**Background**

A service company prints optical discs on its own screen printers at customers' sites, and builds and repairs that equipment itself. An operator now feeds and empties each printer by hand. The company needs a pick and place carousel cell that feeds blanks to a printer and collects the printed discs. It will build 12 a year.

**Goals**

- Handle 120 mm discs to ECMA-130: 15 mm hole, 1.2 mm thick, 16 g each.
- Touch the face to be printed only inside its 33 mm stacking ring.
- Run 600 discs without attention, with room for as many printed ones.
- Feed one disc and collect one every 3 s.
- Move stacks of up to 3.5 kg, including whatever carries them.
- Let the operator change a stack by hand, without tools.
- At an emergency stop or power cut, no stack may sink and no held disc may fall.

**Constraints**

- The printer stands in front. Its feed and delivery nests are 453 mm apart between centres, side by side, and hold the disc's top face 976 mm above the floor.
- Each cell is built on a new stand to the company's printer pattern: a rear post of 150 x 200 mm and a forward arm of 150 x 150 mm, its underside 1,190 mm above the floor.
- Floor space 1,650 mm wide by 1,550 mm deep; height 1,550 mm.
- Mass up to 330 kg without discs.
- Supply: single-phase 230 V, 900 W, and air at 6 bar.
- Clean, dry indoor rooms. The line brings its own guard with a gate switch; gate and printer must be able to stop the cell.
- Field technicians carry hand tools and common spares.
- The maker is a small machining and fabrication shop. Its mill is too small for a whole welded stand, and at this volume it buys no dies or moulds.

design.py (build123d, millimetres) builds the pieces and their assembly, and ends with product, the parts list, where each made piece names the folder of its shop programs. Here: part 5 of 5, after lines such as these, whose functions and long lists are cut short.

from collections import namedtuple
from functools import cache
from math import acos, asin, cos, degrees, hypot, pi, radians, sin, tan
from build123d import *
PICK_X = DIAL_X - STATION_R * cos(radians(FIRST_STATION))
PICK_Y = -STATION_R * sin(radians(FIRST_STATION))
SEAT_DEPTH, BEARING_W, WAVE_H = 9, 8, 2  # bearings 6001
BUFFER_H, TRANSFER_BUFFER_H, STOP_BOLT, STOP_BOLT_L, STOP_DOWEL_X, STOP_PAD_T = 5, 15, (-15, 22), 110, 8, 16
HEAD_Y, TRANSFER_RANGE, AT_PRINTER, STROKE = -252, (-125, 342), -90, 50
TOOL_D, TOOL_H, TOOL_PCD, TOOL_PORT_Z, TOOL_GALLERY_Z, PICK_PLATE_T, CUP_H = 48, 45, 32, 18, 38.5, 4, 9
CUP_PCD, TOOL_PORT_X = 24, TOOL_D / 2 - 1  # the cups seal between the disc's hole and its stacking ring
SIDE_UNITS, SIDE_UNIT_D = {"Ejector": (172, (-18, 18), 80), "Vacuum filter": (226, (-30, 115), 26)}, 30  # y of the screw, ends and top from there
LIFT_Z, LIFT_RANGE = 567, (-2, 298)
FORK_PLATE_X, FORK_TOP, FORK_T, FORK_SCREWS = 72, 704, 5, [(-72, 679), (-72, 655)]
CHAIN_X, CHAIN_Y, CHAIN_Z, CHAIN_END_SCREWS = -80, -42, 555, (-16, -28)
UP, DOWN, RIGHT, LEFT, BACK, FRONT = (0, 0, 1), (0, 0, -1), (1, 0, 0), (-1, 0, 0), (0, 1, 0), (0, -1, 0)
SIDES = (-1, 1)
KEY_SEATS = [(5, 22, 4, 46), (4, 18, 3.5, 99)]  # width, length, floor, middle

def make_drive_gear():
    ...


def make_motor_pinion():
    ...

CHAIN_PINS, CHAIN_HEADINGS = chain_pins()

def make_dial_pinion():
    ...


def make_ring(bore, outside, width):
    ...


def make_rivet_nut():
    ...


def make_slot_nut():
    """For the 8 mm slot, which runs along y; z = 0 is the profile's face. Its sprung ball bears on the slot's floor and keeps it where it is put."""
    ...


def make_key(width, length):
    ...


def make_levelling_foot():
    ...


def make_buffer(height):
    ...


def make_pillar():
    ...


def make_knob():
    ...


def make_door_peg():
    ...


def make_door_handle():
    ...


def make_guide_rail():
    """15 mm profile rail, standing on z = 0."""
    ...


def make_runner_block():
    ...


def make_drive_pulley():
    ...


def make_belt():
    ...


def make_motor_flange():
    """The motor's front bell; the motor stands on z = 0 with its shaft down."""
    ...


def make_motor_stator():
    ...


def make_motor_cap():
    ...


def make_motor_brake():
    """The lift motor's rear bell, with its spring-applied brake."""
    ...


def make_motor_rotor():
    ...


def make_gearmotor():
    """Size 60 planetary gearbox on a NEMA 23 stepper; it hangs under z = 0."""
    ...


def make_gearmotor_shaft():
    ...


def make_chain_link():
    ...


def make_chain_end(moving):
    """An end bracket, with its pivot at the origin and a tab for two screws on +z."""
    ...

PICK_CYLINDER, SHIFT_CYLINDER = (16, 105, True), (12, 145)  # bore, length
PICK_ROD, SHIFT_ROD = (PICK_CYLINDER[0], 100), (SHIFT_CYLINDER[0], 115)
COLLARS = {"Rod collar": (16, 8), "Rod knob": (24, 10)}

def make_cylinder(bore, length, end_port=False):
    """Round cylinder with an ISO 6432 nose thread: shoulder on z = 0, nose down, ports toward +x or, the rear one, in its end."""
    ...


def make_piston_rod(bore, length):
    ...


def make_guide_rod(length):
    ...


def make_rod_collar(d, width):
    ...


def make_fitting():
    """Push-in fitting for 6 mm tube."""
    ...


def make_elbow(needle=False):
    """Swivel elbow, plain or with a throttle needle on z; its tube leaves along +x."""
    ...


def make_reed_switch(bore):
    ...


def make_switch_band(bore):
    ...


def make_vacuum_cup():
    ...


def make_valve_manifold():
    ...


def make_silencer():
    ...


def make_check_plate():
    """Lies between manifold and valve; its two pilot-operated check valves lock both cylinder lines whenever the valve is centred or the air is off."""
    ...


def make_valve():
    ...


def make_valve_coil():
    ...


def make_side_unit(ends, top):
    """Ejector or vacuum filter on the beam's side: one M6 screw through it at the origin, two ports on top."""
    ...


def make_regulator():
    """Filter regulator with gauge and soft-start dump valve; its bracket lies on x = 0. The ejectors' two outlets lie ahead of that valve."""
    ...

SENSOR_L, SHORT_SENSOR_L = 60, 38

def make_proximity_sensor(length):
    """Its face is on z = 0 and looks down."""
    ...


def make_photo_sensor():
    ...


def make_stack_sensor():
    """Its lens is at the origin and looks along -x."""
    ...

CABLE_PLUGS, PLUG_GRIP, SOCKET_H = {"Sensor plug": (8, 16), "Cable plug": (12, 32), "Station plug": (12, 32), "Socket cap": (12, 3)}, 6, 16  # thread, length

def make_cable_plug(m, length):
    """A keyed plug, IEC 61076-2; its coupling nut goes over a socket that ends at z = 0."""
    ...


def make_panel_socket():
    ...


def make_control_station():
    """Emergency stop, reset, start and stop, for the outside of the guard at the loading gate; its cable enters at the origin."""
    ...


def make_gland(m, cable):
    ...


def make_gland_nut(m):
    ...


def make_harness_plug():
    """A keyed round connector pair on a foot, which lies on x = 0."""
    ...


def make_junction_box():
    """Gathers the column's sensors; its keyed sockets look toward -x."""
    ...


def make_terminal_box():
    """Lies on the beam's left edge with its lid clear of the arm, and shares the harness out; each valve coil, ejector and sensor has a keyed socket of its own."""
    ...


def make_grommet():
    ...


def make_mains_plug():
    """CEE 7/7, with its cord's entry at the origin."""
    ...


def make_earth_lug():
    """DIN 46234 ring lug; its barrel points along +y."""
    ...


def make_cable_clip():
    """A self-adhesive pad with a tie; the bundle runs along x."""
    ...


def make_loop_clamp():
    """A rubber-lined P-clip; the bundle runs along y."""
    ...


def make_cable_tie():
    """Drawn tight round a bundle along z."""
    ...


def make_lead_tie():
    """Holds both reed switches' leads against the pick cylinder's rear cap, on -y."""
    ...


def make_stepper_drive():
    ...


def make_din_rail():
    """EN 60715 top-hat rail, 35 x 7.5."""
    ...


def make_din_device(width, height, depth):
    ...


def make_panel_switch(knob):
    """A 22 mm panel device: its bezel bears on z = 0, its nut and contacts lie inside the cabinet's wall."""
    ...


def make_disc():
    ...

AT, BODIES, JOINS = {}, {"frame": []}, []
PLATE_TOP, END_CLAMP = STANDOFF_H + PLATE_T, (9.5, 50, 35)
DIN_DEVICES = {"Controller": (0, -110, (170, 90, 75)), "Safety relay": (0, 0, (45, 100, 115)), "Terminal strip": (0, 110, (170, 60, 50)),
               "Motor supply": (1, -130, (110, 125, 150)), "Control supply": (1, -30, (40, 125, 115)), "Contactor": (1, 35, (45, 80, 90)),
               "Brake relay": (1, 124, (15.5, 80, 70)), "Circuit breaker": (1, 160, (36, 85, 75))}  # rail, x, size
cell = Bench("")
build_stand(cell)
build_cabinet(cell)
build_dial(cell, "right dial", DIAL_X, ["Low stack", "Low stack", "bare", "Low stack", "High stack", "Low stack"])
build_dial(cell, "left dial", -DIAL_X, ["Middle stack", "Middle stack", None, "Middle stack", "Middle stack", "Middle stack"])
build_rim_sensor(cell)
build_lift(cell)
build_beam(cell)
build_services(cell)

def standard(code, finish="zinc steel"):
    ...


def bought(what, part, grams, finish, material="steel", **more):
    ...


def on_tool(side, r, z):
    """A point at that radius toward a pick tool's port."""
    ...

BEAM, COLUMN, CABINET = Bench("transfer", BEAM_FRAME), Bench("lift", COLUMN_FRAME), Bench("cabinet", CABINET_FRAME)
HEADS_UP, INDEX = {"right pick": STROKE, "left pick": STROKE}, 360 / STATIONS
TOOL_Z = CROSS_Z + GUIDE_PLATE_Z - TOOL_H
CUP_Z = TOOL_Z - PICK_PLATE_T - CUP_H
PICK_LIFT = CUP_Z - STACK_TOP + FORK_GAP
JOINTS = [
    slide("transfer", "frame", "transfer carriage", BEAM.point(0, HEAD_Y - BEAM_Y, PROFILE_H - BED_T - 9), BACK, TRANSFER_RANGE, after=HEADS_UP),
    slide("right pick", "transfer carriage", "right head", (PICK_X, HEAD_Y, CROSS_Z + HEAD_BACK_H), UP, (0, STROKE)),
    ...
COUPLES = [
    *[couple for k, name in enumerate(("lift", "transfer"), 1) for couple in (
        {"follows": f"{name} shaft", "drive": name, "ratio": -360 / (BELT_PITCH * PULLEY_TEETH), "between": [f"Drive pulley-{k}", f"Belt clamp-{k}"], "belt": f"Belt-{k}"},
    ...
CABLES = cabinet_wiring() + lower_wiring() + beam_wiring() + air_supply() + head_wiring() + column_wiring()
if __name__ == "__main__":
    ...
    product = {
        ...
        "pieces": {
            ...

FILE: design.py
            "Dowel 6x16": standard("ISO2338 6x16"),
            "Dowel 6x20": standard("ISO2338 6x20"),
            "Dowel 8x20": standard("ISO2338 8x20"),
            "Clinch nut": standard("CLINCH M5"),
            "Standoff": standard("STANDOFF M5x16"),
            "Bearing 6001 inner": standard("BEARING 6001"),
            "Bearing 6001 outer": standard("BEARING 6001"),
            "Bearing 6005 inner": standard("BEARING 6005"),
            "Bearing 6005 outer": standard("BEARING 6005"),
            "Slot nut": bought("slot nut M6 for 8 mm slots, with sprung retaining ball", make_slot_nut(), 10, "zinc steel"),
            "Pulley key": bought("parallel key DIN 6885 A 5 x 5 x 22", make_key(*KEY_SEATS[0][:2]), 4, "steel"),
            "Gear key": bought("parallel key DIN 6885 A 4 x 4 x 18", make_key(*KEY_SEATS[1][:2]), 2, "steel"),
            "Levelling foot": bought("levelling foot M16, pad 70", make_levelling_foot(), 450, "zinc steel"),
            "Buffer": bought("rubber buffer 20 x 5 with M6 stud", make_buffer(BUFFER_H), 7, "black rubber", "rubber NBR"),
            "Transfer buffer": bought("rubber buffer 20 x 15, 70 Shore A, 250 N/mm, with steel face and M6 stud", make_buffer(TRANSFER_BUFFER_H), 14, "black rubber", "rubber NR"),
            "Wave washer": bought("wave washer for a 28 mm bearing seat, free height 3.2, 60 N at 2", make_ring(22.5, 27.5, WAVE_H), 1, "blackened steel", "spring steel"),
            "Door peg": bought("shoulder screw M5, shoulder 8 x 3, head 13", make_door_peg(), 5, "zinc steel"),
            "Door handle": bought("bow handle, 100 mm centres, tapped M5", make_door_handle(), 55, "black anodised aluminium", "aluminium"),
            "Pillar": bought("hexagon spacer M5 x 60, male and female", make_pillar(), 25, "zinc steel"),
            "Knob": bought("star knob screw M6 x 12", make_knob(), 9, "black plastic", "PA6"),
            "Guide rail": bought("linear guide 15 mm, rail 610 with two runner blocks", make_guide_rail(), 880, "steel"),
            "Runner block": bought("linear guide 15 mm, rail 610 with two runner blocks", make_runner_block(), 180, "steel"),
            "Drive pulley": bought("timing pulley AT5, 30 teeth, for 16 mm belt, bore 14 with keyway", make_drive_pulley(), 105, "aluminium", "aluminium"),
            "Drive gear": bought("spur gear C45, module 1, 70 teeth, 10 wide, hub 50 x 10, bore 12 with keyway, tapped M5", make_drive_gear(), 432, "steel"),
            "Motor pinion": bought("spur gear C45, module 1, 30 teeth, 10 wide, hub 25 x 10, bore 12 with keyway, tapped M5", make_motor_pinion(), 73, "blackened steel"),
            "Dial pinion": bought("spur gear C45, module 1.5, 24 teeth, 15 wide, hub 30 x 12, bore 14 with keyway, tapped M5", make_dial_pinion(), 147, "blackened steel"),
            "Belt": bought("timing belt 16 AT5, open length 1550, polyurethane with steel cords", make_belt(), 85, "black rubber", "TPU"),
            "Motor flange": bought("stepper motor NEMA 34, keyed shaft, 3 N m, 48 V 4.2 A; on the lift with a 4 N m holding brake, 24 V 0.5 A", make_motor_flange(), 130, "aluminium", "aluminium"),
            "Motor stator": bought("stepper motor NEMA 34, keyed shaft, 3 N m, 48 V 4.2 A; on the lift with a 4 N m holding brake, 24 V 0.5 A", make_motor_stator(), 1550, "#6b1420 paint"),
            "Motor cap": bought("stepper motor NEMA 34, keyed shaft, 3 N m, 48 V 4.2 A; on the lift with a 4 N m holding brake, 24 V 0.5 A", make_motor_cap(), 150, "aluminium", "aluminium"),
            "Motor rotor": bought("stepper motor NEMA 34, keyed shaft, 3 N m, 48 V 4.2 A; on the lift with a 4 N m holding brake, 24 V 0.5 A", make_motor_rotor(), 700, "steel"),
            "Motor brake": bought("stepper motor NEMA 34, keyed shaft, 3 N m, 48 V 4.2 A; on the lift with a 4 N m holding brake, 24 V 0.5 A", make_motor_brake(), 850, "aluminium"),
            "Gearmotor": bought("planetary gearmotor 10:1, NEMA 23 stepper 1.9 N m, 48 V 2.8 A", make_gearmotor(), 1800, "black paint"),
            "Gearmotor shaft": bought("planetary gearmotor 10:1, NEMA 23 stepper 1.9 N m, 48 V 2.8 A", make_gearmotor_shaft(), 150, "steel"),
            "Chain link": bought("cable chain 26 x 20, pitch 25, with end brackets", make_chain_link(), 6, "black plastic", "PA6-GF30"),
            "Chain fixed end": bought("cable chain 26 x 20, pitch 25, with end brackets", make_chain_end(False), 5, "black plastic", "PA6-GF30"),
            "Chain moving end": bought("cable chain 26 x 20, pitch 25, with end brackets", make_chain_end(True), 5, "black plastic", "PA6-GF30"),
            "Pick cylinder": bought("round air cylinder, bore 16, stroke 50, nose M16 x 1.5, double-acting, magnetic piston", make_cylinder(*PICK_CYLINDER), 85, "stainless steel", "stainless steel"),
            "Pick piston rod": bought("round air cylinder, bore 16, stroke 50, nose M16 x 1.5, double-acting, magnetic piston", make_piston_rod(*PICK_ROD), 28, "chrome", "stainless steel"),
            "Pick reed switch": bought("reed sensor 24 V for bore 16", make_reed_switch(PICK_CYLINDER[0]), 4, "black plastic", "PA6"),
            "Pick switch band": bought("sensor mounting band 6 x 0.4 for bore 16", make_switch_band(PICK_CYLINDER[0]), 1, "stainless steel", "stainless steel", flexible=True),
            "Shift cylinder": bought("round air cylinder, bore 12, stroke 50, nose M16 x 1.5, double-acting, magnetic piston", make_cylinder(*SHIFT_CYLINDER), 75, "stainless steel", "stainless steel"),
            "Shift piston rod": bought("round air cylinder, bore 12, stroke 50, nose M16 x 1.5, double-acting, magnetic piston", make_piston_rod(*SHIFT_ROD), 28, "chrome", "stainless steel"),
            "Shift reed switch": bought("reed sensor 24 V for bore 12", make_reed_switch(SHIFT_CYLINDER[0]), 4, "#b5654a plastic", "PA6"),
            "Shift switch band": bought("sensor mounting band 6 x 0.4 for bore 12", make_switch_band(SHIFT_CYLINDER[0]), 1, "stainless steel", "stainless steel", flexible=True),
            "Guide rod": bought("hardened ground shaft 8 x 110, end tapped M4", make_guide_rod(110), 42, "chrome"),
            "Long guide rod": bought("hardened ground shaft 8 x 170, end tapped M4", make_guide_rod(170), 66, "chrome"),
            "Rod collar": bought("set collar DIN 705 A 8", make_rod_collar(*COLLARS["Rod collar"]), 9, "blackened steel"),
            "Rod knob": bought("knurled knob 24 x 10, bore 8, tapped M4", make_rod_collar(*COLLARS["Rod knob"]), 28, "blackened steel"),
            "Fitting": bought("push-in fitting M5 for 6 mm tube", make_fitting(), 5, "black plastic", "brass"),
            "Elbow": bought("push-in elbow M5 for 6 mm tube", make_elbow(), 6, "black plastic", "brass"),
            "Flow control": bought("elbow throttle fitting M5 for 6 mm tube", make_elbow(True), 10, "white plastic", "brass"),
            "Vacuum cup": bought("bellows suction cup 6 mm, 3 mm stroke, silicone, on M4 nipple", make_vacuum_cup(), 1.5, "white rubber", "silicone"),
            "Valve manifold": bought("manifold for three 5/3 valves", make_valve_manifold(), 620, "aluminium", "aluminium"),
            "Check plate": bought("sandwich plate with two pilot-operated check valves", make_check_plate(), 55, "light grey paint", "aluminium"),
            "Valve": bought("5/3 double solenoid valve 24 V 2 W, self-centring, exhaust centre", make_valve(), 150, "light grey paint", "aluminium"),
            "Valve coil": bought("5/3 double solenoid valve 24 V 2 W, self-centring, exhaust centre", make_valve_coil(), 60, "black plastic", "PA6-GF30"),
            "Ejector": bought("vacuum ejector with normally open supply valve, check valve on the vacuum side and normally closed blow-off valve, 24 V, 2 W each", make_side_unit(*SIDE_UNITS["Ejector"][1:]), 210, "grey paint", "aluminium"),
            "Vacuum filter": bought("vacuum filter with vacuum sensor 24 V", make_side_unit(*SIDE_UNITS["Vacuum filter"][1:]), 140, "black plastic", "PA6"),
            "Regulator": bought("air filter regulator G1/4, 6 bar, with gauge, two-way branch block and 24 V soft-start dump valve", make_regulator(), 420, "dark grey paint", "aluminium"),
            "Proximity sensor": bought("inductive sensor M8 x 60, 24 V PNP, 4 mm range", make_proximity_sensor(SENSOR_L), 16, "stainless steel", "stainless steel"),
            "Short sensor": bought("diffuse photoelectric sensor M8 x 38, 24 V PNP, 10 mm range", make_proximity_sensor(SHORT_SENSOR_L), 10, "stainless steel", "stainless steel"),
            "Junction box": bought("junction box with eight keyed M8 sockets, 24 V", make_junction_box(), 90, "black plastic", "PA6"),
            "Terminal box": bought("terminal box with 20 keyed sockets, 24 V", make_terminal_box(), 260, "light grey plastic", "ABS"),
            "Mains plug": bought("mains plug CEE 7/7, 230 V 16 A, earthed", make_mains_plug(), 50, "black plastic", "PVC"),
            "Earth stud": standard("ISO7380 M6x16"),
            "Lock washer": bought("serrated lock washer DIN 6798 A 6.4", make_ring(6.4, 11, 0.7), 0.3, "zinc steel"),
            "Earth lug": bought("ring lug DIN 46234 6-2.5 for the earth wire", make_earth_lug(), 2, "tin", "copper"),
            "Rivet nut": bought("blind rivet nut M8, small head", make_rivet_nut(), 7, "zinc steel"),
            "Bonding washer": bought("serrated lock washer DIN 6798 A 8.4", make_ring(8.4, 15, 0.8), 0.7, "zinc steel"),
            "Grommet": bought("cable grommet for a 40 mm hole in 4 mm sheet", make_grommet(), 9, "black rubber", "rubber EPDM"),
            "Silencer": bought("sintered exhaust silencer M5", make_silencer(), 3, "bronze", "sintered bronze"),
            "End clamp": bought("DIN rail end clamp, clip-on", make_din_device(*END_CLAMP), 10, "grey plastic", "PA6"),
            "Photo sensor": bought("coaxial laser distance sensor 24 V PNP, class 1, 1 mm spot, switching window 62 to 70 mm", make_photo_sensor(), 15, "light grey plastic", "ABS"),
            "Stack sensor": bought("laser edge sensor for clear and glossy parts 24 V PNP, class 1, 0.3 mm spot at 80 mm, background suppression", make_stack_sensor(), 8, "light grey plastic", "ABS"),
            "Sensor plug": bought("keyed M8 plug, 3 pins, moulded on its lead", make_cable_plug(*CABLE_PLUGS["Sensor plug"]), 5, "black plastic", "PA6"),
            "Cable plug": bought("keyed M12 plug, 4 A, moulded on its cable", make_cable_plug(*CABLE_PLUGS["Cable plug"]), 15, "black plastic", "PA6"),
            "Station plug": bought("keyed M12 plug, 8 pins, 2 A, moulded on its cable", make_cable_plug(*CABLE_PLUGS["Station plug"]), 15, "black plastic", "PA6"),
            "Socket cap": bought("screw-on dust cap M12", make_cable_plug(*CABLE_PLUGS["Socket cap"]), 1, "black plastic", "PA6"),
            "Panel socket": bought("keyed M12 panel socket, 8 pins, 24 V, M16 mounting thread", make_panel_socket(), 20, "nickel", "brass"),
            "Control station": bought("control station 24 V with two-channel emergency stop switch and reset, start and stop buttons", make_control_station(), 420, "yellow plastic", "PC V0"),
            "Harness gland": bought("cable gland M25 with insert for three cables", make_gland(25, 16), 22, "black plastic", "PA6"),
            "Harness gland nut": bought("gland lock nut M25", make_gland_nut(25), 3, "black plastic", "PA6"),
            "Gland": bought("cable gland M16", make_gland(16, 8), 9, "black plastic", "PA6"),
            "Gland nut": bought("gland lock nut M16", make_gland_nut(16), 2, "black plastic", "PA6"),
            "Switch nut": bought("panel lock nut M22", make_gland_nut(22), 2, "black plastic", "PA6"),
            "Harness plug": bought("keyed round connector pair, 7 pins, 10 A, on foot", make_harness_plug(), 70, "black plastic", "PA6"),
            "Cable clip": bought("self-adhesive cable tie mount with tie", make_cable_clip(), 2, "black plastic", "PA6"),
            "Loop clamp": bought("rubber-lined steel cable clamp DIN 3016, 15 x 15, for M5", make_loop_clamp(), 10, "black paint"),
            "Cable tie": bought("cable tie 3.6 x 100", make_cable_tie(), 0.4, "black plastic", "PA6", flexible=True),
            "Lead tie": bought("cable tie 3.6 x 140", make_lead_tie(), 0.5, "white plastic", "PA6", flexible=True),
            "Stepper drive": bought("microstepping driver 24 to 80 V, 7 A peak", make_stepper_drive(), 570, "black paint", "aluminium"),
            "DIN rail": bought("DIN rail 35 x 7.5 x 440", make_din_rail(), 160, "zinc steel"),
            "Controller": bought("programmable controller 24 V, four pulse outputs, 32 inputs, 16 outputs, with DIN rail clip", make_din_device(*DIN_DEVICES["Controller"][2]), 550, "dark grey plastic", "PC V0"),
            "Safety relay": bought("two-channel safety relay 24 V, monitored reset, two instant and three delayed contacts, with DIN rail clip", make_din_device(*DIN_DEVICES["Safety relay"][2]), 330, "yellow plastic", "PC V0"),
            "Terminal strip": bought("terminal block strip, three tiers, 96 ways, with earth terminals and fuses of 4 x 6.3 A and 2 x 2 A, with DIN rail clip", make_din_device(*DIN_DEVICES["Terminal strip"][2]), 300, "grey plastic", "PC V0"),
            "Motor supply": bought("power supply 230 V to 48 V 20 A, with inrush limiter and DIN rail clip", make_din_device(*DIN_DEVICES["Motor supply"][2]), 2100, "aluminium", "PC V0"),
            "Control supply": bought("power supply 230 V to 24 V 5 A, with DIN rail clip", make_din_device(*DIN_DEVICES["Control supply"][2]), 600, "aluminium", "PC V0"),
            "Contactor": bought("safety contactor 230 V AC 25 A with mirror contact, coil 24 V, with DIN rail clip", make_din_device(*DIN_DEVICES["Contactor"][2]), 360, "grey plastic", "PC V0"),
            "Brake relay": bought("relay 24 V, contact 6 A DC, with suppressor and DIN rail clip", make_din_device(*DIN_DEVICES["Brake relay"][2]), 70, "grey plastic", "PC V0"),
            "Circuit breaker": bought("circuit breaker C10, two poles, 230 V, with DIN rail clip", make_din_device(*DIN_DEVICES["Circuit breaker"][2]), 220, "white plastic", "PC V0"),
            "Stop button": bought("emergency stop button 22 mm, two NC contacts", make_panel_switch(40), 50, "red plastic", "PA6 V0"),
            "Main switch": bought("main switch 230 V 16 A, two poles, 22 mm", make_panel_switch(32), 70, "black plastic", "PA6 V0"),
            "Disc": bought("optical disc 120 mm", make_disc(), 16, "chrome", "PC", prop=True),
        },
        "bodies": BODIES,
        "joins": JOINS,
        "joints": JOINTS,
        "couples": COUPLES,
        "loops": [{"between": [f"chain link {len(CHAIN_HEADINGS)}", "lift carriage"], "at": [CHAIN_X, *CHAIN_PINS[-1]], "axis": RIGHT}],
        "followers": [{"joint": "stack", "between": ["Stack spacer-4", "Fork-1"], "toward": -1}],
        # An overrun of the transfer at full speed, 2.2 J, presses its buffer in by 4.2 mm with 1050 N.
        "stops": [
            {"joint": "transfer", "at": TRANSFER_RANGE[0], "between": ["Transfer buffer-2", "Stop bolt-1"]},
            {"joint": "transfer", "at": TRANSFER_RANGE[1], "between": ["Saddle-2", "Transfer buffer-1"]},
            {"joint": "lift", "at": LIFT_RANGE[0], "between": ["Saddle-1", "Buffer-2"]},
            {"joint": "lift", "at": LIFT_RANGE[1], "between": ["Saddle-1", "Buffer-1"]},
            *[{"joint": joint, "at": end, "between": [f"{kind} piston rod-{k}", f"{kind} cylinder-{k}"]}
              for joint, kind, k in (("right pick", "Pick", 1), ("left pick", "Pick", 2), ("fork shift", "Shift", 1)) for end in (0, STROKE)],
        ],
        # Belt axes: 3 N m x 70/30 x 0.92 on a 23.9 mm pitch radius is 270 N. Lift brake: 390 N.
        # Dials: 0.8 N m at speed x 40 x 0.85 is 27 N m. Cylinders: 6 bar. Three cups hold 5 N at 0.6 bar of vacuum.
        "drives": [
            {"joint": "transfer", "by": ["Motor stator-2", "Motor rotor-2"], "rated": 150, "peak": 270, "speed": 800},
            {"joint": "lift", "by": ["Motor stator-1", "Motor rotor-1"], "rated": 200, "peak": 270, "speed": 100, "brake": True},
            {"joint": "right pick", "by": ["Pick cylinder-1", "Pick piston rod-1"], "rated": 100, "peak": 120, "speed": 330},
            {"joint": "left pick", "by": ["Pick cylinder-2", "Pick piston rod-2"], "rated": 100, "peak": 120, "speed": 330},
            {"joint": "fork shift", "by": ["Shift cylinder-1", "Shift piston rod-1"], "rated": 50, "peak": 67, "speed": 170},
            {"joint": "right dial", "by": ["Gearmotor-1", "Gearmotor shaft-1"], "rated": 25, "peak": 50, "speed": 100},
            {"joint": "left dial", "by": ["Gearmotor-2", "Gearmotor shaft-2"], "rated": 25, "peak": 50, "speed": 100},
        ],
        "tools": [
            *[{"on": f"Pick tool-{k}", "at": [x, HEAD_Y, CUP_Z], "payload_kg": 0.016} for k, x in ((1, PICK_X), (2, -PICK_X))],
            {"on": "Fork-1", "at": [PICK_X - STROKE, PICK_Y, FORK_TOP], "payload_kg": 3.5},
        ],
        "cables": CABLES,
        "order": cell.steps,
        "show": [
            {"move": {**HEADS_UP, "right dial": -INDEX, "left dial": INDEX}, "seconds": 1},
            {"move": {"fork shift": STROKE}, "seconds": 0.3},
            {"move": {"lift": PICK_LIFT, "transfer": PICK_Y - HEAD_Y}, "seconds": 2.3, "steady": True},
            {"move": {"right pick": 0, "left pick": 0}, "seconds": 0.25},
            {"move": HEADS_UP, "seconds": 0.25},
            {"move": {"transfer": AT_PRINTER}, "seconds": 0.6},
            {"move": {"right pick": 0, "left pick": 0}, "seconds": 0.25},
            {"move": HEADS_UP, "seconds": 0.25},
            {"move": {"transfer": PICK_Y - HEAD_Y}, "seconds": 0.6},
            {"move": {"right pick": 0, "left pick": 0}, "seconds": 0.25},
            {"move": HEADS_UP, "seconds": 0.25},
        ],
        # The flows are the pick tools' vacuum, 0.8 bar under the air round them
        "spec": {"grams": 280000, "volts": 230, "watts": 900,
                 "flows": [{"of": "air", "bar": 0.8, "bore": 1.8, "in": on_tool(side, CUP_PCD / 2, CUP_Z + 1),
                            "out": on_tool(side, TOOL_PORT_X + 14, TOOL_Z + TOOL_PORT_Z)} for side in SIDES]},
    }
